**Hand-over after the visit, food-handling robot**

The customer makes food-packing cells and sells them through dealers. He wants his own six-axis industrial robot, floor-mounted, to lift crates and blocks of product. He expects 500 a year.

What he needs:

- It carries 120 kg, gripper included. The centre of gravity lies up to 250 mm in front of the tool flange and 150 mm off its axis.
- Reach is 2,701 mm from the vertical axis to the wrist centre.
- Stations stand all round the robot, so there may be no dead sector.
- Every axis turns at 100°/s or more. It comes back to a taught point within ±0.2 mm.
- The tool flange must go 500 mm deep into an opening 400 mm square, centred on the flange.
- It stands on plinths 850 mm square that are already poured. Supply connections may overhang at the rear.
- It weighs no more than 1,200 kg, because the dealers' lifting gear ends there.
- The hall is at 5 to 45 °C and is hosed down every shift: IP65. Every lubricant must be food grade (H1).
- His grippers fit ISO 9409-1 with a 125 mm pitch circle. His own cabinet holds the drives and feeds the motors at 400 V.

The dealers do the repairs. Their fitters carry hand tools and a small hoist, and they must be able to change any motor without taking the arm apart.

On money, he can pay about 20,000 euros for the arm without its cabinet. Above that the dealers' margin is gone. He doesn't mind how we make it or where we buy.

# The design

**What 120 kg does three metres out**

The load weighs 1,177 N. With the hand level, its centre stands 2,701 + 215 + 250 = 3,166 mm from the vertical axis, if I allow 215 mm from wrist centre to flange. I set the shoulder 330 mm forward and 645 mm up, with a 1,150 mm link arm. The wrist centre lies 1,220 mm along the arm and 115 mm above the elbow. With the link arm 5° above level, its lowest position, that gives 330 + 1,150 cos 5° + √(1,220² + 115²) = 2,701 mm.

At the shoulder (A2) the load alone asks 1,177 × 2.84 = 3,300 N m. The arm's own weight brings that to about 7,100 N m, an estimate to be tested. The reducer I can fit there is rated 7,000, so merely holding still would ask more than that. The weight has to be balanced.

A coil spring is the simple answer. I need about 20.5 kN with the link arm upright and 29.8 kN at full reach, over 222 mm of stroke. That is a rate of 42 N/mm, so the spring is stretched 710 mm and stores 10.6 kJ. At 2 J/cm³ that means some 42 kg of wire, and there is no room for the length. Gas does it in two 0.75 litre accumulators of 4 kg each. They feed a pulling cylinder of 60 mm bore and 35 mm rod, between the column's tail and a 200 mm lever on the link arm. At 160 bar it pulls 16 × 1,865 mm² = 30 kN on an arm of 194 mm, which is 5,800 N m. The drive is left with about 1,300 N m to hold.

I rate the oil side at 250 bar, for a fast move into the buffer at 55 °C. The barrel's 6 mm wall then sees 139 MPa at the bore, against 355 MPa yield.

**The main joints**

A forked link arm would need a second bearing beyond the A2 motor, lined up with the first. I hang the link arm on one side instead. Each main reducer is a bought cycloidal unit whose own bearings carry the joint. The A2 unit takes 13,500 N m of tilt.

- A1: the load's inertia is 120 × 3.17² = 1,200 kg m², and the arm has about as much again. The drive's 12,250 N m peak gives roughly 5 rad/s², so full speed takes 0.4 s.
- A3: the load asks 1,177 × 1.69 = 1,990 N m, about 2,800 with the arm. The drive gives 3,200 rated.

The A1 motor stands beside its axis and drives through a 20:80 gear pair into a hollow reducer, which leaves an 88 mm way for the cables. The two gears have 0.12 mm of backlash between them. The 57:1 behind them cuts that to 0.05 mm at the flange at full reach.

A fixed A1 stop would take its own width out of the circle. So a lug on the column drags a sliding dog along a channel in the base, and the stop comes at 187° either way.

Base, column and link arm are ductile iron, sand cast. Welding the hollow, crowned link arm from plate means many joints and a stress relief. In aluminium, with less than half the stiffness, it would need far thicker walls. The arm beyond the elbow is aluminium A356, because A2 and A3 swing every kilogram of it. At 500 a year, a 20,000 euro robot can pay for sand patterns in these sizes, but not for dies.

The aluminium needs care at the elbow. Eighteen M12 screws at about 60 kN would press 540 MPa under their heads. A 6 mm steel clamp ring spreads that to 70 MPa. At a friction of 0.12 the joint holds 8,800 N m against an 8,000 peak, a tenth to spare. Two spring pins can add 2 × 35 kN × 78 mm = 5,500 N m. The preload left after settling, and at 5 °C, has to be worked out.

**A hand that enters a 400 mm opening**

The short way to drive A5 is a motor on the end of its reducer. The reducer ends 127 mm from the centre line, and a 215 mm motor would end at 342. The opening allows 200. So all three wrist motors sit behind the elbow and drive through shafts along the arm. The hand then has no wiring to hose.

The shafts are 24 × 3 mm tubes, 732 mm long. They whirl near 6,800 rpm on plain supports, and near 6,200 with their couplings, above the motors' 4,600. At the nose, three gear pairs feed concentric members: the hollow A4 input, a 25 mm tube for A5 and a 12 mm shaft for A6. Mitre gears turn the last two round the corner.

The A6 mitre gears are small, so A6 takes only 1.25:1 before them and 81:1 behind. They carry about 7.5 N m, and 16 at the peak.

With the hand bent and the load off axis, A4 and A5 see 1,177 × 0.489 = 575 N m, about 600 with the hand. They give 970 and 1,010. A6 sees 177 of its 520. The swivel housing carries its reducer on one side and the A6 gears under a cover on the other.

**Bought parts, cables and order of building**

Reducers, motors, mitre gears, seals, accumulators and bearings are bought. A1 and A2 share one motor, and so do A4 and A5. The gears on the three large motors slide onto the keyed shafts and are held by a set screw, because pressing them on would load the motor's bearings.

The harness rises through A1, rounds the column, runs inside the link arm, leaves at the elbow and passes under the arm to the wrist motors. Clamps at each joint keep the twist off the plugs. A cast box on the column holds the board that reads the six resolvers.

Column, A1 reducer and base go together first. The link arm gets both reducers and the cylinder on the bench, and is then hoisted onto the column. Arm, elbow motor and the finished wrist follow. The drive shafts plug in from the rear, then the wrist motors, then the harness.

Four screws and two plugs free any motor. The joint must be propped first, since the brake leaves with the motor, and A2 and A3 must be drained. A prop from below isn't enough at A2: at full reach without a load, the cylinder beats the arm's weight by 5,800 − 3,800 = 2,000 N m and swings it up. Before release, A2 needs a strut bolted between column and link arm that holds both ways, at whatever angle the motor failed, tried in a motor change. The A1 and A2 motors weigh 31 kg, so the hoist is needed.

**Against the brief**

- 120 kg at the stated offsets: met on drive torque, with A3 the tightest at about 2,800 of 3,200 N m. The arm's share is an estimate, to be tested. The castings' strength and fatigue life aren't shown, and have to be worked out at the drives' peaks.
- Reach: met, 2,701 mm.
- No dead sector: ±185° with the present stop. To be checked again with the stronger A1 stop, which must leave at least ±180°.
- Speed: met. The slowest axis is A2 at 115°/s against 100, with its motor at 4,485 rpm.
- ±0.2 mm: to be tested.
- Opening: met with the hand straight. The widest point is 161 mm from the axis, against 200.
- Plinth: met for size, the foot is 754 mm square on 850. At the peak, A2's drive and the cylinder tip it with 14,900 + 5,800 = 20,700 N m. Four M24 anchors, on average 0.64 m from the outer edge of the far pads, take about 8 kN each. Each stands 99 mm from the plinth's nearest edge, and whether the concrete holds there isn't shown. The customer must give its grade, depth and reinforcement, to work that out.
- Mass: met, 1,069 of 1,200 kg, with cables and oil.
- IP65 and 5 to 45 °C: to be tested.
- H1 lubricants: to be confirmed by the suppliers. The sealed bearings and the motors are specified with H1 grease. The gear oil, the cylinder oil and the grease for the nipples must be ordered to H1 too.
- Tool flange and 400 V: met, with eleven M10 and a 10 H7 pin hole on the 125 mm circle, an 80 H7 bore, and 400 V motors.
- Motor change: missed at A2, which can't be held safely without its strut. The strut's length, its ends and their seats on both castings have to be worked out for all 135° of travel. Met for the other five motors, with the prop, drain and hoist above.
- 20,000 euros: not costed. Before release it needs suppliers' prices for 500 a year. Shared motors, sand castings, bought mitre gears and a lever fork left as cast all serve it.

There are weak spots, and all stay open. The buffers stop an overrun at hand speed or under the drive's torque, not an arm at full speed, and A4 and A6 have only software limits. The customer must say what an overrun there would do to his gripper's hoses. Before release, A1, A2 and A3 need stops that bring the loaded arm to rest from full speed, and a test at that speed. On A1 that means ½ × 2,400 × 2.09² = 5,200 J, and more with the motor's rotor, which turns 4 × 57 = 228 times as fast. The travel of the stops, and the force that the castings can take from them, have to be worked out for each of the three axes. The model still has the present stops on all three, and it lacks the A2 strut. The spur gears' flanks aren't ground after hardening; if they cost us the ±0.2 mm, they must be ground outside. The large reducer seats have 0.03 mm of clearance and are bored on a light machine, so each needs measuring. The A5 and A6 trains turn along with the axes before them, and the controller must correct for it.

design.py (build123d, millimetres) builds the pieces and their assembly, and ends with product, the parts list, where each made piece names the folder of its shop programs. Its other words: bodies: what moves as one, the first standing still; joins: how the copies of a body hold; joints: a tree, each at 0 in the pose drawn; stops: copies that meet at the end of a range; loops: pins that close a linkage; couples: gears, screws, belts and cables; followers: pushed along until they touch; springs: their two ends; cables: drawn only; order: each copy with the way it comes from, and how far; show: about six seconds of the product at work; stands: false if it is held, hung or bolted down; mounted: what a wall, door or bench holds; yearly: how many are made in a year; spec: the ratings, loads, sizes and flows of such a product; drives: what moves each axis; tools: tool points with their payload. Part 1 of 6:

FILE: design.py
"""Six-axis industrial robot for food handling: 120 kg payload, 2701 mm reach."""

import math
from bisect import bisect
from collections import namedtuple
from functools import cache
from itertools import accumulate

from build123d import *


# ---------------------------------------------------------------- axes and pose
A2_X, A2_Z = 330, 645  # shoulder axis, from the foot's centre
LINK_LENGTH, ARM_RISE, ARM_LENGTH, HAND_LENGTH = 1150, 115, 1220, 215
POSE = {"A1": 15, "A2": -109, "A3": 96, "A4": 0, "A5": 0, "A6": 0}
LIMITS = {"A1": (-185, 185), "A2": (-140, -5), "A3": (-120, 168), "A4": (-350, 350), "A5": (-125, 125), "A6": (-350, 350)}

BASE = Location()
COLUMN = Rot(0, 0, POSE["A1"])
LINK = COLUMN * Pos(A2_X, 0, A2_Z) * Rot(0, POSE["A2"] + 90, 0)  # z runs up the link arm
ARM = LINK * Pos(0, 0, LINK_LENGTH) * Rot(0, POSE["A3"] - 90, 0)  # x runs along the arm
WRIST = ARM * Pos(ARM_LENGTH, 0, ARM_RISE)  # the three wrist axes meet at its origin

X, Y, Z = Vector(1, 0, 0), Vector(0, 1, 0), Vector(0, 0, 1)

# ---------------------------------------------------------------- shop sizes
STOCK, SKIM = 2, 0.4  # allowance on castings, for the cutter and for the wheel
LEAD_IN = 0.5  # chamfer on seats and shaft ends
SEAL_LEAD = 1.2  # on the radius, at 30 degrees, where an O-ring enters a bore
PLAY = 0.05  # on the radius, between the running parts of a bought unit
PRESS = 0.03  # interference of a press fit, on the diameter
SEATED = 0.02  # the same, for a bearing's outer ring and for a gear on a tube
SLIP, WIDE_SLIP = 0.03, 0.2  # clearance of a pilot, and of a spigot that only seals, off the spigot's diameter
GROWTH = 0.001  # of a gear's diameter in case-hardening, at most
PITCH = {3: 0.5, 4: 0.7, 5: 0.8, 6: 1, 8: 1.25, 10: 1.5, 12: 1.75, 16: 2, 20: 2.5}
CLEAR = {3: 3.4, 4: 4.5, 5: 5.5, 6: 6.6, 8: 9, 10: 11, 12: 13.5, 16: 17.5, 20: 22, 24: 26}
CAP_HEAD = {3: (5.5, 2.5), 4: (7, 3), 5: (8.5, 4), 6: (10, 5), 8: (13, 6), 10: (16, 8), 12: (18, 10), 16: (24, 14), 20: (30, 17)}  # ISO 4762: head, key
O_GROOVE = {2: (1.6, 2.8), 3: (2.4, 4.15)}  # by cord: depth and width, for a squeeze of a fifth
KEY_DEPTH = {4: (4, 2.5, 1.8), 5: (5, 3, 2.3), 6: (6, 3.5, 2.8), 10: (8, 5, 3.3)}  # DIN 6885 by width: height, depth in shaft, in hub

# A round or oblong machined face or bore. at: the middle of its floor; axis: toward the tool; hole: the diameter inside
# which there is no floor; kind: "face" (open at its rim), "bore", "fit" (finished, with a lead-in) or "seal" (a fit for an O-ring); span: an oblong's straight.
Seat = namedtuple("Seat", "at axis d high hole kind span", defaults=(0, "face", None))
# A drilled hole; with a pitch it is tapped to that depth and drilled three pitches further.
Hole = namedtuple("Hole", "at along d depth pitch reamed", defaults=(0, False))
# Hobbed thinner by what they grow and case-hardened, then bores and journals are ground true to the teeth; the shop has no wheel for the flanks
Gear = namedtuple("Gear", "module teeth start end")
# An O-ring about the z of a piece, its middle at z; in a face that looks toward way, or, with way 0, round a spigot.
Cord = namedtuple("Cord", "bore cord z way")


# ---------------------------------------------------------------- helpers
def facing(at, z, x=None):
    """A place whose z points along z."""
    z = Vector(z).normalized()
    return Location(Plane(Vector(at), x_dir=x or (Y if abs(z.X) > 0.9 else X - z * z.X), z_dir=z))


def polar(r, angle):
    return r * math.cos(math.radians(angle)), r * math.sin(math.radians(angle))


def evenly(count, start=0):
    return tuple(start + 360 * k / count for k in range(count))


def groups(count, offsets, start=0):
    return [a + b for a in evenly(count, start) for b in offsets]


def both(angles):
    return [way * a for way in (1, -1) for a in angles]


def circle_of(place, r, angles, z=0):
    """Points on a pitch circle about the z of a place."""
    return [(place * Pos(*polar(r, a), z)).position for a in angles]


def rod(r, a, b):
    a, b = Vector(a), Vector(b)
    return Solid.make_cylinder(r, (b - a).length, Plane(facing(a, b - a)))


def cone(r0, r1, a, b):
    a, b = Vector(a), Vector(b)
    return Solid.make_cone(r0, r1, (b - a).length, Plane(facing(a, b - a)))


def block(x0, x1, y0, y1, z0, z1):
    return Solid.make_box(x1 - x0, y1 - y0, z1 - z0, Plane((x0, y0, z0)))


def outline(corners, place=Location()):
    """A closed outline through corners (u, v) or (u, v, radius), in the x-y plane of a place."""
    points, spans = [Vector(c[0], c[1]) for c in corners], []
    for k, p in enumerate(points):
        r = corners[k][2] if len(corners[k]) > 2 else 0
        a, b = (points[k - 1] - p).normalized(), (points[(k + 1) % len(points)] - p).normalized()
        half = math.radians(a.get_angle(b)) / 2
        spans.append((p + a * (r / math.tan(half)), p + (a + b).normalized() * (r / math.sin(half) - r), p + b * (r / math.tan(half))) if r else (p,))
    edges = []
    for span, following in zip(spans, spans[1:] + spans[:1]):
        edges += [Edge.make_three_point_arc(*span)] if len(span) > 1 else []
        edges += [Edge.make_line(span[-1], following[0])] if (span[-1] - following[0]).length > 1e-6 else []
    return Wire(edges).moved(place)


def rectangle(u0, u1, v0, v1, r=0):
    return [(u0, v0, r), (u1, v0, r), (u1, v1, r), (u0, v1, r)]


def prism(corners, place, high):
    return Solid.extrude(Face(outline(corners, place)), Plane(place).z_dir * high)


def spun(corners, place=Location()):
    """The solid of a half section (r, z), turned about the z of a place."""
    return Solid.revolve(Face(outline(corners, place * Rot(90, 0, 0))), 360, Axis(place.position, Plane(place).z_dir))


def side_view(y):
    """The plane at y in which (u, v) are x and z; it faces -y."""
    return facing((0, y, 0), -Y, X)


def belt_line(circles, place):
    """The outline round circles (u, v, r), taken anticlockwise."""
    ways = []
    for (u0, v0, r0), (u1, v1, r1) in zip(circles, circles[1:] + circles[:1]):
        ways.append(math.degrees(math.atan2(v1 - v0, u1 - u0) - math.acos((r0 - r1) / math.hypot(u1 - u0, v1 - v0))))
    rim = lambda c, angle: Vector(c[0], c[1]) + Vector(*polar(c[2], angle))
    edges = []
    for k, c in enumerate(circles):
        a, b = ways[k - 1], ways[k - 1] + (ways[k] - ways[k - 1]) % 360
        edges += [Edge.make_three_point_arc(rim(c, a), rim(c, (a + b) / 2), rim(c, b)), Edge.make_line(rim(c, b), rim(circles[(k + 1) % len(circles)], b))]
    return Wire(edges).moved(place)


def oblong(at, axis, d, high, span=None):
    if not span:
        return rod(d / 2, at, Vector(at) + axis * high)
    half = Vector(span).length / 2 + d / 2
    return prism(rectangle(-half, half, -d / 2, d / 2, d / 2), facing(at, axis, Vector(span).normalized()), high)


def cored(seats):
    """What the mould leaves free of the larger seats: all but the allowance."""
    floor = lambda s: -STOCK if s.hole == s.d else STOCK
    return [oblong(Vector(s.at) + s.axis * floor(s), s.axis, s.d - 2 * STOCK, s.high + STOCK + 1 - floor(s), s.span) for s in seats if s.d > 32]


def lead_in(kind):
    """How wide and how deep the chamfer of a seat is."""
    return (SEAL_LEAD, SEAL_LEAD * math.sqrt(3)) if kind == "seal" else (LEAD_IN, LEAD_IN)


def milled(seats):
    cuts = []
    for s in seats:
        r, top, (wide, deep) = s.d / 2, s.high + STOCK + 1, lead_in(s.kind)
        mouth = [(0, 0), (r, 0), (r, s.high - deep), (r + wide, s.high), (r + wide, top), (0, top)]
        cuts.append(spun(mouth, facing(s.at, s.axis)) if s.kind in ("fit", "seal") else oblong(s.at, s.axis, s.d, top, s.span))
    return cuts


def tapped(points, along, d, depth, pitch=None):
    return [Hole(Vector(p), along, d, depth, pitch or PITCH[d]) for p in points]


def plain(points, along, d, depth, reamed=False):
    return [Hole(Vector(p), along, d, depth, 0, reamed) for p in points]


def tap_drill(hole):
    return round(hole.d - hole.pitch + 0.01, 1) if hole.d <= 13 else round((hole.d - hole.pitch) * 4) / 4


def drilled(holes):
    cuts = []
    for h in holes:
        r, core, end = h.d / 2, tap_drill(h) / 2, h.depth + 3 * h.pitch
        section = [(0, -0.1), (r, -0.1), (r, h.depth), (core, h.depth), (core, end), (0, end + 0.6 * core)] if h.pitch else [(0, -0.1), (r, -0.1), (r, end), (0, end + 0.6 * r)]
        cuts.append(spun(section, facing(h.at, h.along)))
    return cuts


def threads(holes, male=False):
    """Threads of a bought part, as the product lists them."""
    return [{"male": male, "d": h.d, "pitch": h.pitch, "from": tuple(h.at), "to": tuple(h.at + h.along * h.depth)} for h in holes]


def machined(casting, seats, holes):
    """A casting with its seats cut and its holes drilled."""
    with BuildPart() as piece:
        add(casting)
        add(milled(seats), mode=Mode.SUBTRACT)
        add(drilled(holes), mode=Mode.SUBTRACT)
    return piece.part


def section(x, y0, y1, z0, z1, n, mid):
    """The outline across X at x: y0 to y1 wide at height mid, z0 to z1 high. n (above, below): 2 an ellipse, 6 nearly square."""
    y, half, edges = (y0 + y1) / 2, (y1 - y0) / 2, []
    for high, power in zip((z1 - mid, z0 - mid), n):
        turns = [k * math.pi / 400 for k in range(401)]
        rise = [abs(math.sin(t)) ** (2 / power) if 0 < k < 400 else 0 for k, t in enumerate(turns)]
        fine = [Vector(x, y + half * math.copysign(abs(math.cos(t)) ** (2 / power), math.cos(t)), mid + high * r) for t, r in zip(turns, rise)]
        run = [0, *accumulate((b - a).length for a, b in zip(fine, fine[1:]))]
        spots = [(bisect(run, s := run[-1] * k / 14) - 1, s) for k in range(1, 14)]
        points = [fine[0], *(fine[i] + (fine[i + 1] - fine[i]) * ((s - run[i]) / (run[i + 1] - run[i])) for i, s in spots), fine[-1]]
        ways = [Vector(0, 0, way * high).normalized() * (run[-1] / 14) for way in (1, -1)]
        edges.append(Edge.make_spline(points, ways, parameters=list(range(15)), scale=False))
    return Wire(edges)


def even(rows, count):
    """Rows at even steps, on curves that pass through the given ones and never overshoot them."""
    steps = [math.hypot(b[0] - a[0], max(abs(v - u) for u, v in zip(a[1:5], b[1:5]))) for a, b in zip(rows, rows[1:])]
    rates = [[(v - u) / h for u, v in zip(a, b)] for a, b, h in zip(rows, rows[1:], steps)]
    slopes = [rates[0], *([2 * p * q / (p + q) if p * q > 0 else 0 for p, q in zip(a, b)] for a, b in zip(rates, rates[1:])), rates[-1]]
    out = []
    for i in range(count):
        s, k = i * sum(steps) / (count - 1), 0
        while k < len(steps) - 1 and s > steps[k]:
            s, k = s - steps[k], k + 1
        t, h = s / steps[k], steps[k]
        out.append([(1 + 2 * t) * (1 - t) ** 2 * a + t * (1 - t) ** 2 * h * p + t * t * (3 - 2 * t) * b + t * t * (t - 1) * h * q for a, b, p, q in zip(rows[k], rows[k + 1], slopes[k], slopes[k + 1])])
    return out


def body(rows, wall=0, place=Location(), count=14):
    """A smooth solid along X through rows (x, y0, y1, z0, z1, n above, n below, mid); with wall, the room inside it."""
    slope = lambda k, i: (rows[min(k + 1, len(rows) - 1)][i] - rows[max(k - 1, 0)][i]) / (rows[min(k + 1, len(rows) - 1)][0] - rows[max(k - 1, 0)][0])
    rows = [(r[0], *(r[i] + wall * math.hypot(1, slope(k, i)) * (1 if i % 2 else -1) for i in range(1, 5)), *r[5:]) for k, r in enumerate(rows)]
    return Solid.make_loft([section(*r[:5], r[5:7], r[7]).moved(place) for r in even(rows, count)])


def tooth_gaps(gear):
    """The room round involute teeth (20 degrees), one of them on +x."""
    m, z = gear.module, gear.teeth
    pitch, base, tip, root = m * z / 2, m * z / 2 * math.cos(math.radians(20)), m * (z / 2 + 1), m * (z / 2 - 1.25)
    involute = lambda r: math.sqrt(max((r / base) ** 2 - 1, 0)) - math.acos(min(base / r, 1))
    half = lambda r: math.degrees((math.pi * m / 2 - backlash(gear)) / (2 * pitch) + involute(pitch) - involute(r))
    low, edges = max(base, root), []
    for a in evenly(z):
        at = lambda r, way, a=a: Vector(*polar(r, a + way * half(r)), gear.start)
        edges += [Edge.make_three_point_arc(at(low, way), at((low + tip) / 2, way), at(tip, way)) for way in (-1, 1)]
        edges += [Edge.make_line(at(root, way), at(low, way)) for way in (-1, 1) if low > root]
        edges += [Edge.make_line(at(tip, -1), at(tip, 1)), Edge.make_line(at(root, 1), at(root, -1, a + 360 / z))]
    rim = Wire.make_circle(tip + 1, Plane.XY.offset(gear.start))
    return Solid.extrude(Face(rim, [Wire(edges)]), Z * (gear.end - gear.start))


def backlash(gear):
    return round(0.02 * gear.module, 2)


def soft_backlash(gear):
    """What the hob takes off each tooth, so that the backlash is still there after hardening."""
    return round(backlash(gear) + GROWTH * gear.module * gear.teeth * math.tan(math.radians(20)), 2)


def tip_r(gear):
    return gear.module * (gear.teeth / 2 + 1)


def meshing(driver, turn, toward, driven):
    """How far a gear is turned that lies toward an angle from its driver."""
    return toward + 180 + (180 + (toward - turn) * driver.teeth) / driven.teeth


def keyway(d, width, z0, z1):
    return block(0, d / 2 + KEY_DEPTH[width][2], -width / 2, width / 2, z0, z1)


def keyseat(d, width, length, z):
    """A keyseat on +x of a shaft along z."""
    return Seat((d / 2 - KEY_DEPTH[width][1], 0, z), X, width, KEY_DEPTH[width][1], 0, "bore", Z * (length - width))


def key_in(seat):
    return facing(seat.at, X, Z)


def fitted_key(seat):
    return oblong(seat.at, X, seat.d, KEY_DEPTH[seat.d][0], seat.span)


def lathe_part(profile, seats=(), holes=(), gear=None, slot=None, cord=None):
    """A turned piece from its half section (r, z), with the teeth, keyway, seats and holes that follow."""
    with BuildPart() as piece:
        with BuildSketch(Plane.XZ):
            Polygon(*profile, align=None)
        revolve(axis=Axis.Z)
        if gear:
            add(tooth_gaps(gear), mode=Mode.SUBTRACT)
        if slot:
            add(keyway(*slot), mode=Mode.SUBTRACT)
        if cord:
            add(spun(groove_of(cord)), mode=Mode.SUBTRACT)
        if seats:
            add(milled(seats), mode=Mode.SUBTRACT)
        if holes:
            add(drilled(holes), mode=Mode.SUBTRACT)
    return piece.part


def broken(corners, size=LEAD_IN):
    """A half section in which the corners marked with a third number are chamfered."""
    out = []
    for k, c in enumerate(corners):
        p = Vector(c[0], c[1])
        near = [p + (Vector(q[0], q[1]) - p).normalized() * size for q in (corners[k - 1], corners[(k + 1) % len(corners)])]
        out += [(round(q.X, 3), round(q.Y, 3)) for q in near] if len(c) > 2 else [c]
    return out


def on_face(bore, z, way, cord=3):
    return Cord(bore, cord, z - way * O_GROOVE[cord][0] / 2, way)


def on_spigot(r, z, cord=3):
    return Cord(2 * r - 2 * cord + 1, cord, z, 0)


def groove_of(c):
    """The half section of an O-ring's groove."""
    (deep, wide), middle = O_GROOVE[c.cord], (c.bore + c.cord) / 2
    if c.way:
        return ring(middle - wide / 2, middle + wide / 2, c.z - deep / 2, c.z + deep / 2)
    rim = (c.bore - 1) / 2 + c.cord
    return ring(rim - deep, rim, c.z - wide / 2, c.z + wide / 2)


def grooved(r, c):
    """The corners of that groove on a diameter, with z rising."""
    (floor, z0), _, (_, z1), _ = groove_of(c)
    return [(r, z0), (floor, z0), (floor, z1), (r, z1)]


def ring(r0, r1, z0, z1):
    return [(r0, z0), (r1, z0), (r1, z1), (r0, z1)]


def eased(r0, r1, z0, z1):
    """A ring or disc with all its edges broken."""
    return broken([(r, z, 1) if r else (r, z) for r, z in ring(r0, r1, z0, z1)])


# Mastering: a gauge on the cartridge pushes its pin across the gap, and the pin drops into a notch of the next link at the axis's zero.
GAUGE_REACH, GAUGE_GAP = 26, 2


def gauge_holes(place):
    return [*tapped([place.position], -Plane(place).z_dir, 8, 12), *plain([place.position], -Plane(place).z_dir, 5, GAUGE_REACH)]


def zero_notch(at, along):
    return Hole(Vector(at), Vector(along), 6, 1)


def beside_lug(angle, r, off):
    """(x, z) about a level axis: r along a lug that stands at that angle, and off to its anticlockwise side."""
    return tuple(a + b for a, b in zip(polar(r, angle), polar(off, angle + 90)))


def buffer_place(angle, r, off, y):
    """The foot of a buffer that faces such a lug."""
    (x, z), (u, v) = beside_lug(angle, r, off), polar(-off, angle + 90)
    return facing((x, y, z), (u, 0, v), Y)


# ---------------------------------------------------------------- bought drive units
# Servomotors: the shaft points along +z from the flange at z = 0, the plug box lies on +x.
Motor = namedtuple("Motor", "square length cap pilot bolts screw shaft shaft_length key key_length plug box toward")
MAIN_MOTOR = Motor(square=176, length=290, cap=50, pilot=130, bolts=200, screw=12, shaft=32, shaft_length=58, key=10, key_length=40, plug=23, box=45, toward=-1)
ELBOW_MOTOR = MAIN_MOTOR._replace(length=205)
WRIST_MOTOR = Motor(square=104, length=215, cap=26, pilot=95, bolts=115, screw=8, shaft=20, shaft_length=40, key=6, key_length=25, plug=23, box=2, toward=1)
HAND_MOTOR = WRIST_MOTOR._replace(length=175)
MOTOR_FLANGE, PILOT_HIGH, BOX_HIGH, BOX_LENGTH, SOCKET_LENGTH, PLUG_LENGTH, SIGNAL_PLUG = 14, 3.5, 32, 43, 10, 42, 17
MOTOR_ANGLES = evenly(4, 45)
SHAFT_SHOULDER = 5  # where a motor's shaft end begins, from the flange


def motor_zones(m):
    """Along z: where the stator begins and ends, where the brake ends, and the radius of the room."""
    return -MOTOR_FLANGE - 14, -m.length + m.cap + 38, -m.length + m.cap + 8, m.bolts / 2 - CAP_HEAD[m.screw][0] / 2 - 11


def motor_sockets(m):
    """The places of the power and the resolver socket, z pointing out."""
    return [facing((m.square / 2 + BOX_HIGH / 2, y, -m.length + m.cap + m.box + BOX_LENGTH * (m.toward > 0)), Z * m.toward, X) for y in (-14, 17)]


def motor_cord(m):
    return on_face(m.pilot + 6, 0, 1) if m.screw > 8 else on_face(m.pilot + 2, 0, 1, 2)


def motor_threads(m):
    return [Hole(s.position, Z * m.toward, d, SOCKET_LENGTH, 1) for s, d in zip(motor_sockets(m), (m.plug, SIGNAL_PLUG))]


@cache
def make_motor_housing(m):
    half, waist = m.square / 2, m.bolts / 2 - CAP_HEAD[m.screw][0] / 2 - 2
    front, _, brake, room = motor_zones(m)
    cut, rear = waist * math.sqrt(2) - half, -m.length + m.cap
    notch = m.bolts / 2 * math.sqrt(0.5) - 7.5
    shell = [(half, cut), (cut, half)] if m.screw > 8 else [(half, notch, 2), (notch, notch, 6), (notch, half, 2)]
    around = lambda quarter: [(*tuple(Vector(c[0], c[1]).rotate(Axis.Z, a))[:2], *c[2:]) for a in evenly(4) for c in quarter]
    with BuildPart() as housing:
        add(prism(around([(half, half - 14), (half - 14, half)] if m.screw > 8 else [(half, half, 8)]), Pos(0, 0, -MOTOR_FLANGE), MOTOR_FLANGE))
        add(prism(around(shell), Pos(0, 0, rear), -rear - MOTOR_FLANGE))
        if m.screw > 8:  # eight-sided end shield, with the resolver's round cover
            add(prism(around([(half - 10, cut - 4, 4), (cut - 4, half - 10, 4)]), Pos(0, 0, -m.length + 8), m.cap - 8))
            add(cone(42, 46, (0, 0, -m.length), (0, 0, -m.length + 8)))
        else:
            add(spun([(0, rear), (half - 5, rear), (half - 7, -m.length, 10), (0, -m.length)]))
        add(rod((m.pilot - SLIP) / 2, (0, 0, 0), (0, 0, PILOT_HIGH)))
        add(prism(rectangle(-31, 31, rear + m.box, rear + m.box + BOX_LENGTH, 4), facing((half - 1, 0, 0), X, Y), BOX_HIGH + 1))
        add([rod(h.d / 2, h.at, h.at + h.along * h.depth) for h in motor_threads(m)])
        journal = m.shaft / 2 + 1.5 + PLAY
        add(spun([(0, 5), (journal, 5), (journal, front + 6), (room, front + 6), (room, brake), (journal, brake), (journal, rear), (28, rear), (28, rear - 20), (0, rear - 20)]), mode=Mode.SUBTRACT)
        add(spun(groove_of(motor_cord(m))), mode=Mode.SUBTRACT)
        add(drilled(plain(circle_of(BASE, m.bolts / 2, MOTOR_ANGLES), -Z, CLEAR[m.screw], MOTOR_FLANGE)), mode=Mode.SUBTRACT)
    return housing.part


@cache
def make_motor_stator(m):  # laminations and winding
    front, back, _, room = motor_zones(m)
    bore = round(0.6 * room)
    return lathe_part([(bore + 4, front), (room - 4, front), (room - 4, front - 12), (room, front - 12), (room, back + 12), (room - 4, back + 12), (room - 4, back), (bore + 4, back), (bore, back + 12), (bore, front - 12)])


@cache
def make_motor_brake(m):
    _, back, brake, room = motor_zones(m)
    return lathe_part(ring(m.shaft / 2 + 8 + PLAY, room - 3, brake, back - 5))


@cache
def make_motor_resolver(m):
    return lathe_part(ring(10.5, 28, -m.length + m.cap - 16, -m.length + m.cap))


@cache
def make_motor_rotor(m):
    front, back, brake, room = motor_zones(m)
    r, journal, magnet, rear = m.shaft / 2, m.shaft / 2 + 1.5, round(0.6 * room) - 1, -m.length + m.cap
    with BuildPart() as rotor:
        add(spun([(0, m.shaft_length), (r - 1, m.shaft_length), (r, m.shaft_length - 1), (r, SHAFT_SHOULDER), (journal, SHAFT_SHOULDER), (journal, front + 5.9), (journal + 3, front + 5.9), (journal + 3, front - 12), (magnet, front - 12),
                  (magnet, back + 12), (r + 8, back + 12), (r + 8, brake + 0.1), (journal, brake + 0.1), (journal, rear + 0.5), (10, rear + 0.5), (10, rear - 16), (0, rear - 16)]))
        add(fitted_key(keyseat(m.shaft, m.key, m.key_length, m.shaft_length - 3 - m.key_length / 2)))
    return rotor.part


@cache
def make_plug(d):
    """A keyed round plug; its coupling ring screws onto the socket at z = 0."""
    r = d / 2
    return lathe_part([(r, 0), (r + 2.5, 0), (r + 2.5, 16), (r + 1, 18), (r + 1, PLUG_LENGTH - 12), (r - 2, PLUG_LENGTH - 10), (r - 2, PLUG_LENGTH), (0, PLUG_LENGTH), (0, SOCKET_LENGTH), (r, SOCKET_LENGTH)])


# Two-stage cycloidal reducers of the main axes. The carrier's face is z = 0, the case turns with the column (A1) or the link arm (A2, A3).
Main = namedtuple("Main", "carrier pilot bore bolts screw angles ring case flange rim rim_screw rim_angles flange_z length disc pins pin throw crank journal post sun planet")
CARRIER_ANGLES, CRANK_ANGLES, POST_ANGLES = groups(4, (-20, 0, 20)), evenly(3), evenly(3, 60)
A1_GEAR = Main(carrier=162, pilot=120, bore=52, bolts=141, screw=16, angles=tuple(CARRIER_ANGLES), ring=180, case=192, flange=218, rim=205, rim_screw=12, rim_angles=evenly(18, 10), flange_z=(17, 42), length=135,
               disc=(54, 18), pins=56, pin=5, throw=2.2, crank=112, journal=14, post=28, sun=None, planet=None)
A2_GEAR = Main(carrier=116, pilot=70, bore=17, bolts=95, screw=16, angles=tuple(CARRIER_ANGLES), ring=138, case=158, flange=186, rim=173, rim_screw=12, rim_angles=evenly(18, 10), flange_z=(17, 42), length=137,
               disc=(51, 28), pins=52, pin=4, throw=1.8, crank=74.25, journal=12, post=24, sun=Gear(1.5, 18, 137, 166), planet=Gear(1.5, 81, 140, 152))
A3_GEAR = Main(carrier=86, pilot=50, bore=14, bolts=68, screw=12, angles=evenly(18, 10), ring=104, case=118, flange=139, rim=129, rim_screw=10, rim_angles=evenly(16, 11.25), flange_z=(15, 35), length=108,
               disc=(41, 23), pins=52, pin=3, throw=1.3, crank=56.25, journal=9, post=18, sun=Gear(1.25, 18, 108, 124), planet=Gear(1.25, 72, 111, 121))
SPIGOT, SUN_HUB = 5, 24  # height of a carrier's pilot; radius of a sun shaft's hub
A1_INPUT_R, A1_INPUT_Z, A1_INPUT_BOLTS = 70, (100, 160), 61.5  # the hollow input gear; its teeth to the planets are drawn plain
DRAIN_R, DRAIN_ANGLE = 100, 135  # the oil's way down through the A1 carrier and the base
A3_DOWELS = circle_of(BASE, 78, (0, 180))
CARRIER_DRILLINGS = {A1_GEAR: plain(circle_of(BASE, DRAIN_R, [DRAIN_ANGLE], -SPIGOT), Z, 12, A1_GEAR.disc[0] + SPIGOT - 1), A3_GEAR: plain(A3_DOWELS, Z, 10, 16)}


def a1_input_outside(play=0, end=0):
    """The input gear's journal, with the collar that keeps it in the carrier."""
    (z0, z1), r = A1_INPUT_Z, A1_INPUT_R - SLIP / 2 + play
    return [(r + 6, z0 - end), (r + 6, z0 + 12 + end), (r, z0 + 12 + end), (r, z1)]


def carrier_holes(g):
    return tapped(circle_of(BASE, g.bolts, g.angles), Z, g.screw, 2 * g.screw)


def case_cord(g):
    return on_spigot(g.case, g.flange_z[1] + 9)


def carrier_cord(g):
    return on_face(2 * g.pilot + 6, 0, -1)


def disc_span(g):
    return g.disc[0], g.disc[0] + 2 * g.disc[1] + 2


def pin_circle(g):
    return g.ring - g.pin / 2


def make_main_case(g, turn):
    """The pin ring; turn: how far it stands turned against the carrier."""
    (f0, f1), (d0, d1) = g.flange_z, disc_span(g)
    with BuildPart() as case:
        add(spun(broken([(g.ring, f0), (g.flange, f0, 1), (g.flange, f1, 1), (g.case - SLIP / 2, f1), (g.case - SLIP / 2, g.length, 1), (g.ring, g.length)], 1)))
        add([rod(g.pin, (*polar(pin_circle(g), a), d0), (*polar(pin_circle(g), a), d1)) for a in evenly(g.pins, -turn)])
        add(spun(groove_of(case_cord(g))), mode=Mode.SUBTRACT)
        if g.sun:  # the flange's edge is scalloped between the screws
            add([cone(16, 10, *circle_of(BASE, g.flange + 10, [a], f0), *circle_of(BASE, g.flange + 11, [a], f0 + 12)) for a in evenly(len(g.rim_angles))], mode=Mode.SUBTRACT)
        add(drilled(plain(circle_of(BASE, g.rim, g.rim_angles, f0), Z, CLEAR[g.rim_screw], f1 - f0)), mode=Mode.SUBTRACT)
    return case.part


def make_main_carrier(g):
    d0, d1 = disc_span(g)
    with BuildPart() as carrier:
        add(spun(broken([(g.bore, -SPIGOT), (g.pilot - SLIP / 2, -SPIGOT, 1), (g.pilot - SLIP / 2, 0), (g.carrier, 0), (g.carrier, d0 - 1), (g.bore, d0 - 1)])))
        add([rod(g.post, (*polar(g.crank, a), d0 - 1), (*polar(g.crank, a), d1 + 1)) for a in POST_ANGLES])
        add(spun(ring(g.bore, g.carrier, d1 + 1, g.length)))
        add(rod(SUN_HUB + 2, (0, 0, -SPIGOT), (0, 0, 26)) if g.sun else spun([(0, A1_INPUT_Z[0] - 0.1), *a1_input_outside(PLAY, 0.1), (0, A1_INPUT_Z[1])]), mode=Mode.SUBTRACT)
        add([rod(g.journal + PLAY, (*polar(g.crank, a), d0 - 12.1), (*polar(g.crank, a), g.length)) for a in CRANK_ANGLES], mode=Mode.SUBTRACT)
        add([spun(groove_of(carrier_cord(g))), *drilled(carrier_holes(g) + CARRIER_DRILLINGS.get(g, []))], mode=Mode.SUBTRACT)
    return carrier.part


def bearing_span(g):
    return g.disc[0] - g.flange_z[0] - 10


@cache
def make_main_bearing(g):
    """One of the two angular-contact bearings that carry the joint."""
    return lathe_part(eased(g.carrier + PLAY, g.ring, 0, bearing_span(g)))


def make_main_seal(g):
    return lathe_part([(g.carrier + PLAY, 0), (g.ring, 0), (g.ring, 7), (g.ring - 3, 7), (g.ring - 3, 2), (g.carrier + 4, 2), (g.carrier + 3, 6), (g.carrier - 0.5, 6), (g.carrier + PLAY, 4)])


def planet_turn(g):
    return 180 + 180 / g.planet.teeth


@cache
def make_main_crank(g):
    """A crankshaft with its two eccentrics and its planet gear."""
    (d0, d1), wide = disc_span(g), g.disc[1]
    with BuildPart() as crank:
        if g.planet:
            add(rod(tip_r(g.planet), (0, 0, g.planet.start), (0, 0, g.planet.end)))
            add(tooth_gaps(g.planet).rotate(Axis.Z, planet_turn(g)), mode=Mode.SUBTRACT)
        else:
            add(rod(g.crank - A1_INPUT_R - 0.5, (0, 0, g.length + 2), (0, 0, g.length + 14)))
        add(rod(g.journal, (0, 0, d0 - 12), (0, 0, g.length + 4)))
        add([rod(1.6 * g.journal, (way * g.throw, 0, z), (way * g.throw, 0, z + wide)) for way, z in ((1, d0), (-1, d1 - wide))])
    return crank.part


def make_main_disc(g, way):
    """A cycloid disc with one lobe less than there are pins; way: the side that its eccentrics throw it to."""
    r, n, e, points = pin_circle(g), g.pins, way * g.throw, []
    for a in evenly(8 * (n - 1)):
        path = Vector(*polar(r, a)) - Vector(*polar(e, n * a))
        points.append(path - (Vector(*polar(r, a)) - Vector(*polar(e * n, n * a))).normalized() * (g.pin + 0.25))
    with BuildPart() as disc:
        with BuildSketch():
            with BuildLine():
                for k in range(0, len(points), 4):
                    Spline(*[points[(k + i) % len(points)] for i in range(5)])
            make_face()
            Circle(g.bore + g.throw + 2, mode=Mode.SUBTRACT)
            with PolarLocations(g.crank, 3):
                Circle(1.6 * g.journal + PLAY, mode=Mode.SUBTRACT)
            with PolarLocations(g.crank, 3, POST_ANGLES[0]):
                Circle(g.post + g.throw + 1, mode=Mode.SUBTRACT)
        extrude(amount=g.disc[1], dir=Z)
    return disc.part


A1_INPUT_HOLES = tapped(circle_of(BASE, A1_INPUT_BOLTS, evenly(8), A1_INPUT_Z[1]), -Z, 6, 14)


def make_a1_input():
    return lathe_part([(A1_GEAR.bore + 1, A1_INPUT_Z[0]), *a1_input_outside(), (A1_GEAR.bore + 1, A1_INPUT_Z[1])], holes=A1_INPUT_HOLES)


# ---------------------------------------------------------------- base
FOOT_HALF, FOOT_CORNER, FOOT_TOP, PAD_TOP, BASE_UNDER = 377, 237, 22, 28, 3
FOOT_QUARTER = [(345, 168, 30), (FOOT_HALF, 203, 20), (FOOT_HALF, FOOT_CORNER, 20), (FOOT_CORNER, FOOT_HALF, 20), (124, FOOT_HALF, 8), (104, 352, 15)]
CORNER_PAD = [(296, 150, 20), (FOOT_HALF - 2, 205, 18), (FOOT_HALF - 2, FOOT_CORNER - 1, 18), (FOOT_CORNER - 1, FOOT_HALF - 2, 18), (160, FOOT_HALF - 2, 5), (160, 230, 20)]
QUARTERS = [(1, 1), (-1, 1), (-1, -1), (1, -1)]
ANCHORS = [(sx * a, sy * b) for sx, sy in QUARTERS for a, b in ((326, 231), (231, 326))[:: sx * sy]]  # M24
FLOOR_PINS = [(sx * 283, sy * 283) for sx, sy in QUARTERS]
FORK_PAD_X, FORK_PAD_Y, FORK_PAD_TOP = 150, (280, 352), 38  # pads for the fork-lift pockets
BASE_TOP, BASE_ROOF, BASE_WALL = 228, 196, 18  # the wall
BELL = [(19, 344, 1.68), (25, 324, 1.66), (35, 308, 1.63), (50, 296, 1.62), (90, 275, 1.64), (135, 243, 1.72), (180, 210, 1.9), (214, 202, 2)]  # z, radius, fullness
BOX_HALF, BOX_FRONT, BOX_TOP, BOX_WALL, TUNNEL_TOP = 150, -314, 288, 11, 203
BOX_REAR = (-522, -484)  # at the floor and at the top
BOX_SLOPE = math.degrees(math.atan2(BOX_REAR[1] - BOX_REAR[0], BOX_TOP))
PLUG_FACE = Pos(sum(BOX_REAR) / 2 + SKIM, 0, BOX_TOP / 2) * Rot(0, BOX_SLOPE, 0) * facing((0, 0, 0), -X, -Y)  # x across, y up, z outward
PLUG_PLATE, LID_PLATE, PLATE_THICK, GASKET_THICK = (260, 220), (150, 276), 4, 2
SQUEEZED = 0.8  # of a flat gasket's thickness, once it is screwed down
GASKET_GAP = SQUEEZED * GASKET_THICK
LID_FACE = Pos((BOX_REAR[1] + BOX_FRONT) / 2, 0, BOX_TOP)
PLUG_PLATE_SCREWS = [*((59 * k, v) for k in range(-2, 3) for v in (-98, 98)), *((u, v) for u in (-118, 118) for v in (-33, 33))]
LID_SCREWS = [(u, v) for u in (-64, 64) for v in (-127, 0, 127)]
SLEEVE_D, SLEEVE_BORE, SLEEVE_TOP = 100, 88, 470
A1_AT = Pos(0, 0, BASE_TOP)
EARTH_STUD = (-95, -60)  # on the plug plate
BASE_BRACKET_AT, BRACKET_SCREWS = facing((-400, 0, 26), Z, X), [(0, -14), (0, 14)]  # takes the harness's twist off the sockets
BASE_DRAIN = facing((*polar(214, DRAIN_ANGLE), 209), (*polar(1, DRAIN_ANGLE), 0), Z)
PLUG_D, PLUG_PITCH, PLUG_LENGTH_IN = 18, 1.5, 12  # DIN 908 oil plugs
A1_NOTCH = Vector(*polar(229, 110), 243)  # under the column's ring
A1_GAUGE_AT = facing(A1_NOTCH - Z * (GAUGE_GAP + GAUGE_REACH), -Z)
# The A1 stop: the column's lug drags a dog along a channel on the tunnel's roof, so that it ends at 187 degrees either way
RAIL_AT, RAIL, DOG_TRAVEL = Pos(-272, 0, 224), (84, 284), 74
DOG_FOOT, DOG_HORN, DOG_BUFFER, DOG_ROOM = (37, 60, 20), (24, 30, 60), 20, 1.5  # across, along, high
CHANNEL = (DOG_FOOT[0] + 2 * DOG_ROOM, DOG_FOOT[1] + 2 * (DOG_TRAVEL + DOG_BUFFER), DOG_FOOT[2] + 2)
DOG_AT = RAIL_AT * Pos(0, 0, -CHANNEL[2])
RAIL_SCREWS = [(u, v) for u in (-29, 29) for v in (-111, -37, 37, 111)]


def on(place, points, z=0):
    return [(place * Pos(u, v, z)).position for u, v in points]


def centred(size, r):
    return rectangle(-size[0] / 2, size[0] / 2, -size[1] / 2, size[1] / 2, r)


def bell(wall=0):
    rows = [(z, -r, r, -r, r, n, n, 0) for z, r, n in ([(18, 318, 1.64), *BELL[3:]] if wall else BELL)]  # the room doesn't follow the blend into the foot
    return body(rows, wall, facing((0, 0, 0), X, Z), 12 if wall else 16)


BASE_SPOTS = [Seat((x, y, PAD_TOP), Z, 56, STOCK, 0, "bore") for x, y in ANCHORS]
PLUG_SEAT = Seat(PLUG_FACE.position, Plane(PLUG_FACE).z_dir, 440, 1, 170)
BASE_SEATS = [
    *[Seat((x, y, 0), -Z, 76, 1) for x, y in ANCHORS],
    Seat((0, 0, BASE_ROOF), -Z, 330, 1, SLEEVE_D),
    Seat((0, 0, BASE_TOP), Z, 430, 1, 2 * A1_GEAR.pilot - 10),
    Seat((0, 0, BASE_TOP - SPIGOT - 1), Z, 2 * A1_GEAR.pilot, SPIGOT + 1, SLEEVE_D - 10, "fit"),
    Seat((0, 0, BASE_ROOF - 1), Z, SLEEVE_D, BASE_TOP - SPIGOT - BASE_ROOF, SLEEVE_D, "fit"),
    Seat(LID_FACE.position, Z, 250, 1, 0, "face", Y * 190),
]
BASE_HOLES = [
    *plain([(x, y, PAD_TOP) for x, y in ANCHORS], -Z, CLEAR[24], PAD_TOP),
    *plain([(x, y, PAD_TOP + STOCK) for x, y in FLOOR_PINS], -Z, 20, PAD_TOP + STOCK, True),
    *tapped([(sx * FORK_PAD_X, sy * y, FORK_PAD_TOP) for sx, sy in QUARTERS for y in FORK_PAD_Y], -Z, 12, 20),
    *plain(circle_of(A1_AT, A1_GEAR.bolts, CARRIER_ANGLES), -Z, CLEAR[16], BASE_TOP - BASE_ROOF),
    *tapped(on(LID_FACE, LID_SCREWS), -Z, 6, 12),
    *tapped(on(BASE_BRACKET_AT, BRACKET_SCREWS), -Z, 8, 14),
    *tapped(on(PLUG_FACE, PLUG_PLATE_SCREWS), -Plane(PLUG_FACE).z_dir, 6, 12),
    *tapped(on(RAIL_AT, RAIL_SCREWS), -Z, 8, 15),
    *tapped([A1_NOTCH - Z * GAUGE_GAP], -Z, 8, GAUGE_REACH + 2.5),
    *tapped([BASE_DRAIN.position], -Plane(BASE_DRAIN).z_dir, PLUG_D, 14, PLUG_PITCH),
    *plain([BASE_DRAIN.position], -Plane(BASE_DRAIN).z_dir, 12, 116),
    *plain(circle_of(A1_AT, DRAIN_R, [DRAIN_ANGLE], -SPIGOT - 1), -Z, 12, 14),
]

@cache
def base_casting():
    mirrored = lambda corners, sx, sy: [(sx * x, sy * y, r) for x, y, r in corners][:: sx * sy]
    rear = lambda z, wall=0: BOX_REAR[0] + z * math.tan(math.radians(BOX_SLOPE)) + wall
    with BuildPart() as base:
        add(prism([c for q in QUARTERS for c in mirrored(FOOT_QUARTER, *q)], Pos(0, 0, BASE_UNDER), FOOT_TOP - BASE_UNDER))
        fillet(base.edges().group_by(Axis.Z)[-1], 1.8)
        for sx, sy in QUARTERS:
            pad = prism(mirrored(CORNER_PAD, sx, sy), Pos(0, 0, FOOT_TOP - 5), PAD_TOP + STOCK - FOOT_TOP + 5)
            rib = prism(rectangle(sx * FORK_PAD_X - 24, sx * FORK_PAD_X + 24, *sorted((sy * 215, sy * (FOOT_HALF - 4))), 8), Pos(0, 0, FOOT_TOP - 5), FORK_PAD_TOP - FOOT_TOP + 5)
            add([part.fillet(4, part.edges().group_by(Axis.Z)[-1]) for part in (pad, rib)])
        add([cone(33, 35, (x, y, -STOCK), (x, y, BASE_UNDER + 1)) for x, y in ANCHORS])
        add(bell())
        add(spun([(0, 208), (200, 208), (211, 214, 5), (211, BASE_TOP + STOCK, 5), (0, BASE_TOP + STOCK)]))  # the rim under the reducer
        box = prism([(rear(BASE_UNDER), BASE_UNDER), (-110, BASE_UNDER), (-110, TUNNEL_TOP), (BOX_FRONT, TUNNEL_TOP, 10), (BOX_FRONT, BOX_TOP + STOCK), (rear(BOX_TOP + STOCK), BOX_TOP + STOCK)], side_view(BOX_HALF), 2 * BOX_HALF)
        add(box.fillet(8, [e for e in box.edges() if abs(abs(e.center().Y) - BOX_HALF) < 1 and 50 < e.center().Z < BOX_TOP and e.center().X < -150]))
        add(prism(rectangle(BOX_FRONT - RAIL_AT.position.X - 2, RAIL[0] / 2, -RAIL[1] / 2, RAIL[1] / 2, 6), RAIL_AT, TUNNEL_TOP - 3 - RAIL_AT.position.Z))
        add(prism(centred(CHANNEL, 2), DOG_AT, CHANNEL[2]), mode=Mode.SUBTRACT)
        add(cone(14, 16, BASE_DRAIN.position, (BASE_DRAIN * Pos(0, 0, -22)).position))
        inward = Vector(-A1_NOTCH.X, -A1_NOTCH.Y).normalized()
        add([rod(10, A1_GAUGE_AT.position, A1_NOTCH - Z * GAUGE_GAP), oblong(A1_GAUGE_AT.position + inward * 16, Z, 24, 11, inward * 32)])
        # the room under the bell, the cable tunnel and the connector box
        add(bell(BASE_WALL) & rod(278, (0, 0, 0), (0, 0, BASE_ROOF - STOCK)), mode=Mode.SUBTRACT)
        add(rod(235, (0, 0, -5), (0, 0, 30)), mode=Mode.SUBTRACT)
        floor, roof, rim = BASE_UNDER + BOX_WALL, TUNNEL_TOP - BOX_WALL, BOX_TOP - 18
        room = [(rear(floor, 20), floor, 6), (-120, floor), (-120, roof - 3, 6), (BOX_FRONT - BOX_WALL, roof - 3, 14), (BOX_FRONT - BOX_WALL, rim, 6), (rear(rim, 20), rim, 6)]
        add(prism(room, side_view(BOX_HALF - BOX_WALL), 2 * (BOX_HALF - BOX_WALL)), mode=Mode.SUBTRACT)
        add(oblong(BASE_BRACKET_AT.position, -Z, 30, 16, Y * 30))
        add(prism(rectangle(-52, 52, -115, 115, 15), LID_FACE * Pos(0, 0, -25), 30), mode=Mode.SUBTRACT)
        add(prism(rectangle(-108, 108, -86, 86, 15), PLUG_FACE * Pos(0, 0, -25), 30), mode=Mode.SUBTRACT)
        add(cored([s for s in BASE_SEATS if s.kind == "fit"]), mode=Mode.SUBTRACT)
    return base.part


def make_base():
    return machined(base_casting(), [*BASE_SEATS, *BASE_SPOTS, PLUG_SEAT], BASE_HOLES)


def make_stop_dog():
    with BuildPart() as dog:
        for size in (DOG_FOOT, DOG_HORN):
            with BuildSketch():
                RectangleRounded(*size[:2], 3)
            extrude(amount=size[2])
    return dog.part


# ---------------------------------------------------------------- rotating column
RING_R, RING_UNDER, DECK_TOP, DECK_UNDER, COLUMN_WALL = 240, A1_NOTCH.Z, 455, 423, 14
RING_SEAT = BASE_TOP + A1_GEAR.flange_z[1]
NOTCH_WIDE, NOTCH_Z, NOTCH_R = 36, (249, 296), 226
TAIL_TOP = 660
TUB = [(-505, -88, 88, 525, 640, 3, 2.6, 595), (-480, -112, 112, 492, 657, 5, 2.8, 595), (-420, -126, 126, 460, TAIL_TOP, 7, 3, 595), (-330, -140, 140, 432, TAIL_TOP, 7, 3.5, 590),
       (-230, -152, 160, 404, TAIL_TOP, 7, 4.5, 570), (-100, -156, 190, 385, TAIL_TOP, 7, 5, 555), (10, -150, 205, 385, TAIL_TOP, 7, 5, 550), (60, -128, 200, 390, 655, 6, 5, 545), (92, -84, 185, 400, 640, 5, 4, 540)]
CHEEK_FACE, CHEEK_SEAT, CHEEK_R, CHEEK_PLATE = 2, 47, 187, 24  # y of the reducer's face and of the motor's
CHEEK = [(CHEEK_FACE + STOCK, 0), (45, 1), (90, 8), (135, 20), (172, 32), (194, 41), (204, 48)]  # y, and how far the outline has drawn in
CHEEK_CIRCLES = [(A2_X, A2_Z, CHEEK_R), (20, 500, 135), (308, 578, 180)]
WINDOW_CIRCLES = [(A2_X, A2_Z, 129), (150, 570, 32)]
A2_AT = facing((A2_X, CHEEK_FACE, A2_Z), -Y, X)
A1_PINION, A1_WHEEL = Gear(3, 20, 33, 69), Gear(3, 80, 160, 190)
A1_MOTOR_X = -A1_PINION.module * (A1_PINION.teeth + A1_WHEEL.teeth) / 2
A1_MOTOR_AT = facing((A1_MOTOR_X, 0, DECK_TOP), -Z, X)
SLEEVE_SEAL_AT = facing((0, 0, DECK_UNDER + 13), -Z)
A2_MOTOR_AT = facing((A2_X, CHEEK_SEAT, A2_Z), -Y, Z)
PIVOT_X, PIVOT_Z, PIVOT_FACE, PIN_D, BALANCER_Y = -446, 586, -222, 40, -255
RDC_AT = Pos(-398, -5, TAIL_TOP + 4)
RDC_FEET = [(u, v) for u in (-55, 55) for v in (-72, 72)]
A1_PLUGS, A1_DRAIN = [(-32, -112, DECK_TOP), (-32, 112, DECK_TOP)], facing((*polar(RING_R, DRAIN_ANGLE), 332), (*polar(1, DRAIN_ANGLE), 0), Z)  # fillers, and the drain outside the reducer's case
LINK_LUGS, LUG_R, LUG_HALF, LUG_Y = (-75, 105), 222, 18, (-100, -46)  # on the link arm's drum: they meet the buffers, and the first has the zero notch
OVERRUN = 2  # degrees from the end of a range to its buffer
STOP_R, STOP_Y, A2_BUFFER = 208, -72, (48, 30, 36)
A2_CONTACTS = [(lug - 90 - end + way * OVERRUN, way * (LUG_HALF + A2_BUFFER[2])) for lug, end, way in zip(LINK_LUGS, LIMITS["A2"][::-1], (-1, 1))]
A2_STOPS = [Pos(A2_X, 0, A2_Z) * buffer_place(angle, STOP_R, off, STOP_Y) for angle, off in A2_CONTACTS]
A2_MARK, A2_GAUGE_R, A2_GAUGE_Y = Pos(A2_X, 0, A2_Z) * Rot(0, -LINK_LUGS[0], 0), LUG_R + GAUGE_GAP + GAUGE_REACH, -54  # mastered with the link arm upright
A2_GAUGE_AT = A2_MARK * facing((A2_GAUGE_R, A2_GAUGE_Y, 0), X, Y)
HARNESS_PORT, PORT_D, PORT_WALL = Pos(-312, -15, 434) * Rot(0, 16, 0), 64, 22  # through the tail's floor
TAIL_PAD, DOME_BOSS, DOME_HOLE = (-344, -139, 505), polar(224, 240), facing((-41, -217, 407), (-0.1, -0.7, 0.7))
RING_BRACKET_AT, TAIL_BRACKET_AT = facing((-15, -186, 441), Z, -Y), facing((-345, -92, 435), -Z, -X)
DECK_BRACKET_AT = facing((0, 74, SLEEVE_TOP + 4), Z, -Y)  # takes the harness's twist off the motors' plugs
COLUMN_SEATS = [
    Seat((0, 0, RING_SEAT), -Z, 2 * A1_GEAR.flange + 4, RING_SEAT - RING_UNDER, 2 * A1_GEAR.case - 10, "bore"),
    Seat((0, 0, RING_SEAT + 22), -Z, 2 * A1_GEAR.case, 22, 2 * A1_GEAR.case, "seal"),
    Seat(SLEEVE_SEAL_AT.position, -Z, 120, 13, 100, "fit"),
    Seat(A1_MOTOR_AT.position, Z, 234, 1, 120),
    Seat((A1_MOTOR_X, 0, DECK_TOP - 5), Z, MAIN_MOTOR.pilot, 5, 70, "fit"),
    *[Seat(p, Z, 26, 4, 0, "bore") for p in A1_PLUGS],
    *[Seat(p, Z, 32, 1) for p in on(RDC_AT, RDC_FEET)],
    Seat(A2_AT.position, -Y, 2 * A2_GEAR.carrier + 16, 1, 2 * A2_GEAR.pilot - 10),
    Seat((A2_X, CHEEK_FACE + SPIGOT + 1, A2_Z), -Y, 2 * A2_GEAR.pilot, SPIGOT + 1, 50, "fit"),
    Seat((PIVOT_X, PIVOT_FACE, PIVOT_Z), -Y, 100, 1, 30),
    Seat((PIVOT_X, PIVOT_FACE + 64, PIVOT_Z), -Y, PIN_D, 64, 30, "fit"),
    Seat(A2_MOTOR_AT.position, Y, 240, 1, 120),
    Seat((A2_X, CHEEK_SEAT - 5, A2_Z), Y, MAIN_MOTOR.pilot, 5, 50, "fit"),
    *[Seat(p, Y, 26, 18, 0, "bore") for p in circle_of(A2_AT, A2_GEAR.bolts, CARRIER_ANGLES, CHEEK_FACE - CHEEK_SEAT + 18)],
]
COLUMN_HOLES = [
    *tapped(circle_of(BASE, A1_GEAR.rim, A1_GEAR.rim_angles, RING_SEAT), Z, 12, 24),
    *tapped(circle_of(A1_MOTOR_AT, MAIN_MOTOR.bolts / 2, MOTOR_ANGLES), -Z, 12, 20),
    *tapped(circle_of(A2_MOTOR_AT, MAIN_MOTOR.bolts / 2, MOTOR_ANGLES), -Y, 12, 20),
    *plain(circle_of(A2_AT, A2_GEAR.bolts, CARRIER_ANGLES), Y, CLEAR[16], CHEEK_SEAT - CHEEK_FACE - 17),
    *tapped(A1_PLUGS, -Z, PLUG_D, DECK_TOP - DECK_UNDER + 4, PLUG_PITCH),
    Hole(A1_DRAIN.position, -Plane(A1_DRAIN).z_dir, PLUG_D, 24, PLUG_PITCH),
    *tapped(on(RDC_AT, RDC_FEET), -Z, 6, 12),
    *tapped(on(RING_BRACKET_AT, BRACKET_SCREWS), -Z, 8, 14),
    *tapped(on(TAIL_BRACKET_AT, BRACKET_SCREWS), Z, 8, 14),
    *tapped([Vector(TAIL_PAD) + X * x for x in (-15, 15)], Y, 8, 12),
    *[Hole(s.position, -Plane(s).z_dir, 8, 14, PITCH[8]) for s in A2_STOPS],
    *tapped(on(DECK_BRACKET_AT, BRACKET_SCREWS), -Z, 8, 14),
    *tapped([DOME_HOLE.position], -Plane(DOME_HOLE).z_dir, 6, 8),
    *gauge_holes(A2_GAUGE_AT),
    zero_notch(A1_NOTCH, Z),
    Hole(Vector(PIVOT_X, 150, PIVOT_Z), -Y, 8, 60),  # for driving the pivot pin out
    Hole(Vector(240, CHEEK[0][0], 409), Y, 10, CHEEK_PLATE + 4),  # lets wash water out of the cheek
]


def cheek(wall=0):
    rows = [(y, inset, 0, 0, 0) for y, inset in CHEEK]
    if wall:
        rows = [(CHEEK[0][0] + CHEEK_PLATE, wall, 0, 0, 0), *[(y - wall * inset / CHEEK[-1][1], inset + wall * (1 - 0.3 * inset / CHEEK[-1][1]), 0, 0, 0) for y, inset in CHEEK[1:]]]
    return Solid.make_loft([belt_line([(x, z, r - inset) for x, z, r in CHEEK_CIRCLES], side_view(y)) for y, inset, *_ in even(rows, 9)])


@cache
def column_casting():
    top = DECK_TOP + STOCK
    dome = spun([(0, RING_UNDER), (RING_R, RING_UNDER, 3), (RING_R, 392, 60), (186, 434, 80), (140, top, 30), (0, top)])
    pad = rod(122, (A1_MOTOR_X, 0, DECK_UNDER - 3), (A1_MOTOR_X, 0, top))
    plugs = [rod(19, (x, y, DECK_UNDER), (x, y, top + 1)) for x, y, _ in A1_PLUGS]
    hub = rod(124, (A2_X, CHEEK_FACE - STOCK, A2_Z), (A2_X, CHEEK_SEAT + STOCK, A2_Z))
    pivot = cone(52, 42, (PIVOT_X, -85, PIVOT_Z), (PIVOT_X, PIVOT_FACE - STOCK, PIVOT_Z))
    tie = rod(36, (PIVOT_X, -90, PIVOT_Z), (PIVOT_X, 130, PIVOT_Z))  # carries the counterbalance's pull across to the far wall
    feet = [cone(17, 13, p - Z * 22, p + Z * STOCK) for p in on(RDC_AT, RDC_FEET)]
    tail_pads = [oblong(TAIL_PAD, Y, 34, 34, X * 30), oblong(TAIL_BRACKET_AT.position, Z, 28, 47, Y * 30)]
    (low, below), (high, above) = A2_CONTACTS
    lug = [beside_lug(high, 190, above), beside_lug(high, 250, above), beside_lug(low, 250, below), beside_lug(low, 190, below)]
    mark = prism([(170, 6), (A2_GAUGE_R - GAUGE_REACH, 6, 4), (A2_GAUGE_R - GAUGE_REACH, A2_GAUGE_Y - 12), (A2_GAUGE_R, A2_GAUGE_Y - 12, 5), (A2_GAUGE_R, 30, 10), (170, 50)], A2_MARK * Pos(0, 0, -24), 48)
    port = rod(PORT_D / 2 + 10, *((HARNESS_PORT * Pos(0, 0, way * PORT_WALL / 2)).position for way in (-1, 1)))
    with BuildPart() as column:
        add(dome)
        with PolarLocations(0, 18):
            add(prism(rectangle(-NOTCH_WIDE / 2, NOTCH_WIDE / 2, *NOTCH_Z, 4), facing((NOTCH_R, 0, 0), X, Y), 20), mode=Mode.SUBTRACT)
        add(body(TUB))
        add(cheek())
        add([pad, hub, pivot, mark, *tail_pads, *feet, prism(lug, Pos(A2_X, 0, A2_Z) * side_view(12), 12 - STOP_Y + A2_BUFFER[0] / 2 + 2)])
        add(prism([(CHEEK_R - 6, -30, 4), (CHEEK_R + 4, -38), (CHEEK_R + 4, 38), (CHEEK_R - 6, 30, 4)], Pos(A2_X, 0, A2_Z) * Rot(0, 12, 0) * side_view(22), 22), mode=Mode.SUBTRACT)  # notch in the cheek's rim
        add(spun([(0, 372), (14, 372), (13, 408, 8), (0, 408)], Pos(*DOME_BOSS, 0)))
        add(prism(rectangle(222, 308, -26, 26, 6), Pos(0, 0, RING_UNDER + 2), 16))  # drags the dog of the A1 stop
        add(oblong(RING_BRACKET_AT.position, -Z, 30, 30, X * 32))
        add((body(TUB, COLUMN_WALL) & block(-491, 80, -300, 300, 0, 900)).cut(dome, pad, pad.moved(Pos(0, 0, -20)), pivot, tie, *tail_pads, *plugs, *feet), mode=Mode.SUBTRACT)
        add(cheek(COLUMN_WALL).cut(dome, hub, mark, *plugs), mode=Mode.SUBTRACT)
        add(prism(rectangle(-304, 52, -130, 135, 40), Pos(0, 0, TAIL_TOP - 50), 90), mode=Mode.SUBTRACT)  # open over the A1 motor
        add(Solid.extrude(Face(belt_line(WINDOW_CIRCLES, side_view(165))), Y * 60), mode=Mode.SUBTRACT)  # window round the A2 motor
        add([port, oblong(DECK_BRACKET_AT.position, -Z, 30, 24, X * 30)])
        gears = [(0, RING_SEAT + 20), (A1_GEAR.case + 3, RING_SEAT + 20), (A1_GEAR.case + 3, RING_SEAT + 36), (222, RING_SEAT + 50, 10), (222, 384, 40), (165, DECK_UNDER, 40), (0, DECK_UNDER)]
        add([spun(gears), rod(38, (A1_MOTOR_X, 0, 380), (A1_MOTOR_X, 0, top)), rod(SLEEVE_D / 2 + 3, (0, 0, 400), (0, 0, top))], mode=Mode.SUBTRACT)
        add([rod(SUN_HUB + 4, (A2_X, -5, A2_Z), (A2_X, 60, A2_Z)), spun([(0, -230), (16, -230), (16, -95), (22, -70), (22, 104, 10), (0, 104)], facing((PIVOT_X, 0, PIVOT_Z), Y))], mode=Mode.SUBTRACT)
        add(rod(PORT_D / 2, *((HARNESS_PORT * Pos(0, 0, z)).position for z in (-30, 30))), mode=Mode.SUBTRACT)
        add(cored([s for s in COLUMN_SEATS if s.kind != "face"]), mode=Mode.SUBTRACT)
    return column.part


def make_column():
    return machined(column_casting(), COLUMN_SEATS, COLUMN_HOLES)


# ---------------------------------------------------------------- link arm
LINK_WALL, LINK_EDGE, LINK_CROWN = 12, 13, 1000
HEAD_R, HEAD_Z = 162, 1162
LEVER, FORK_Y = 200, (-278, -232)
HEAD_FLARE = (14, 16)  # the front and the back leave the head at these angles
LINK_FOOT = [(116, 170, 380), (190, -14, 90), (186, -89, 24), (-60, -40, 600), (-271, -76, 58), (-273, 18, 62), (-139, 158, 150)]  # x, z, radius: front, lip, lever, back
LINK_WAIST = (462, 400)  # from the crown to where the front and the back turn
LINK_FACES = [(-130, -321, -105), (160, -332, -105), (300, -344, -107), (450, -356, -120), (620, -356, -142), (780, -345, -156), (900, -324, -140), (1010, -293, -126), (1150, -236, -125), (1345, -168, -125)]  # z, outer y, inner y
DRUM_R, SHOULDER_FACE = 190, CHEEK_FACE - A2_GEAR.flange_z[1]
ARM_FACE = -20  # y of the elbow reducer's carrier
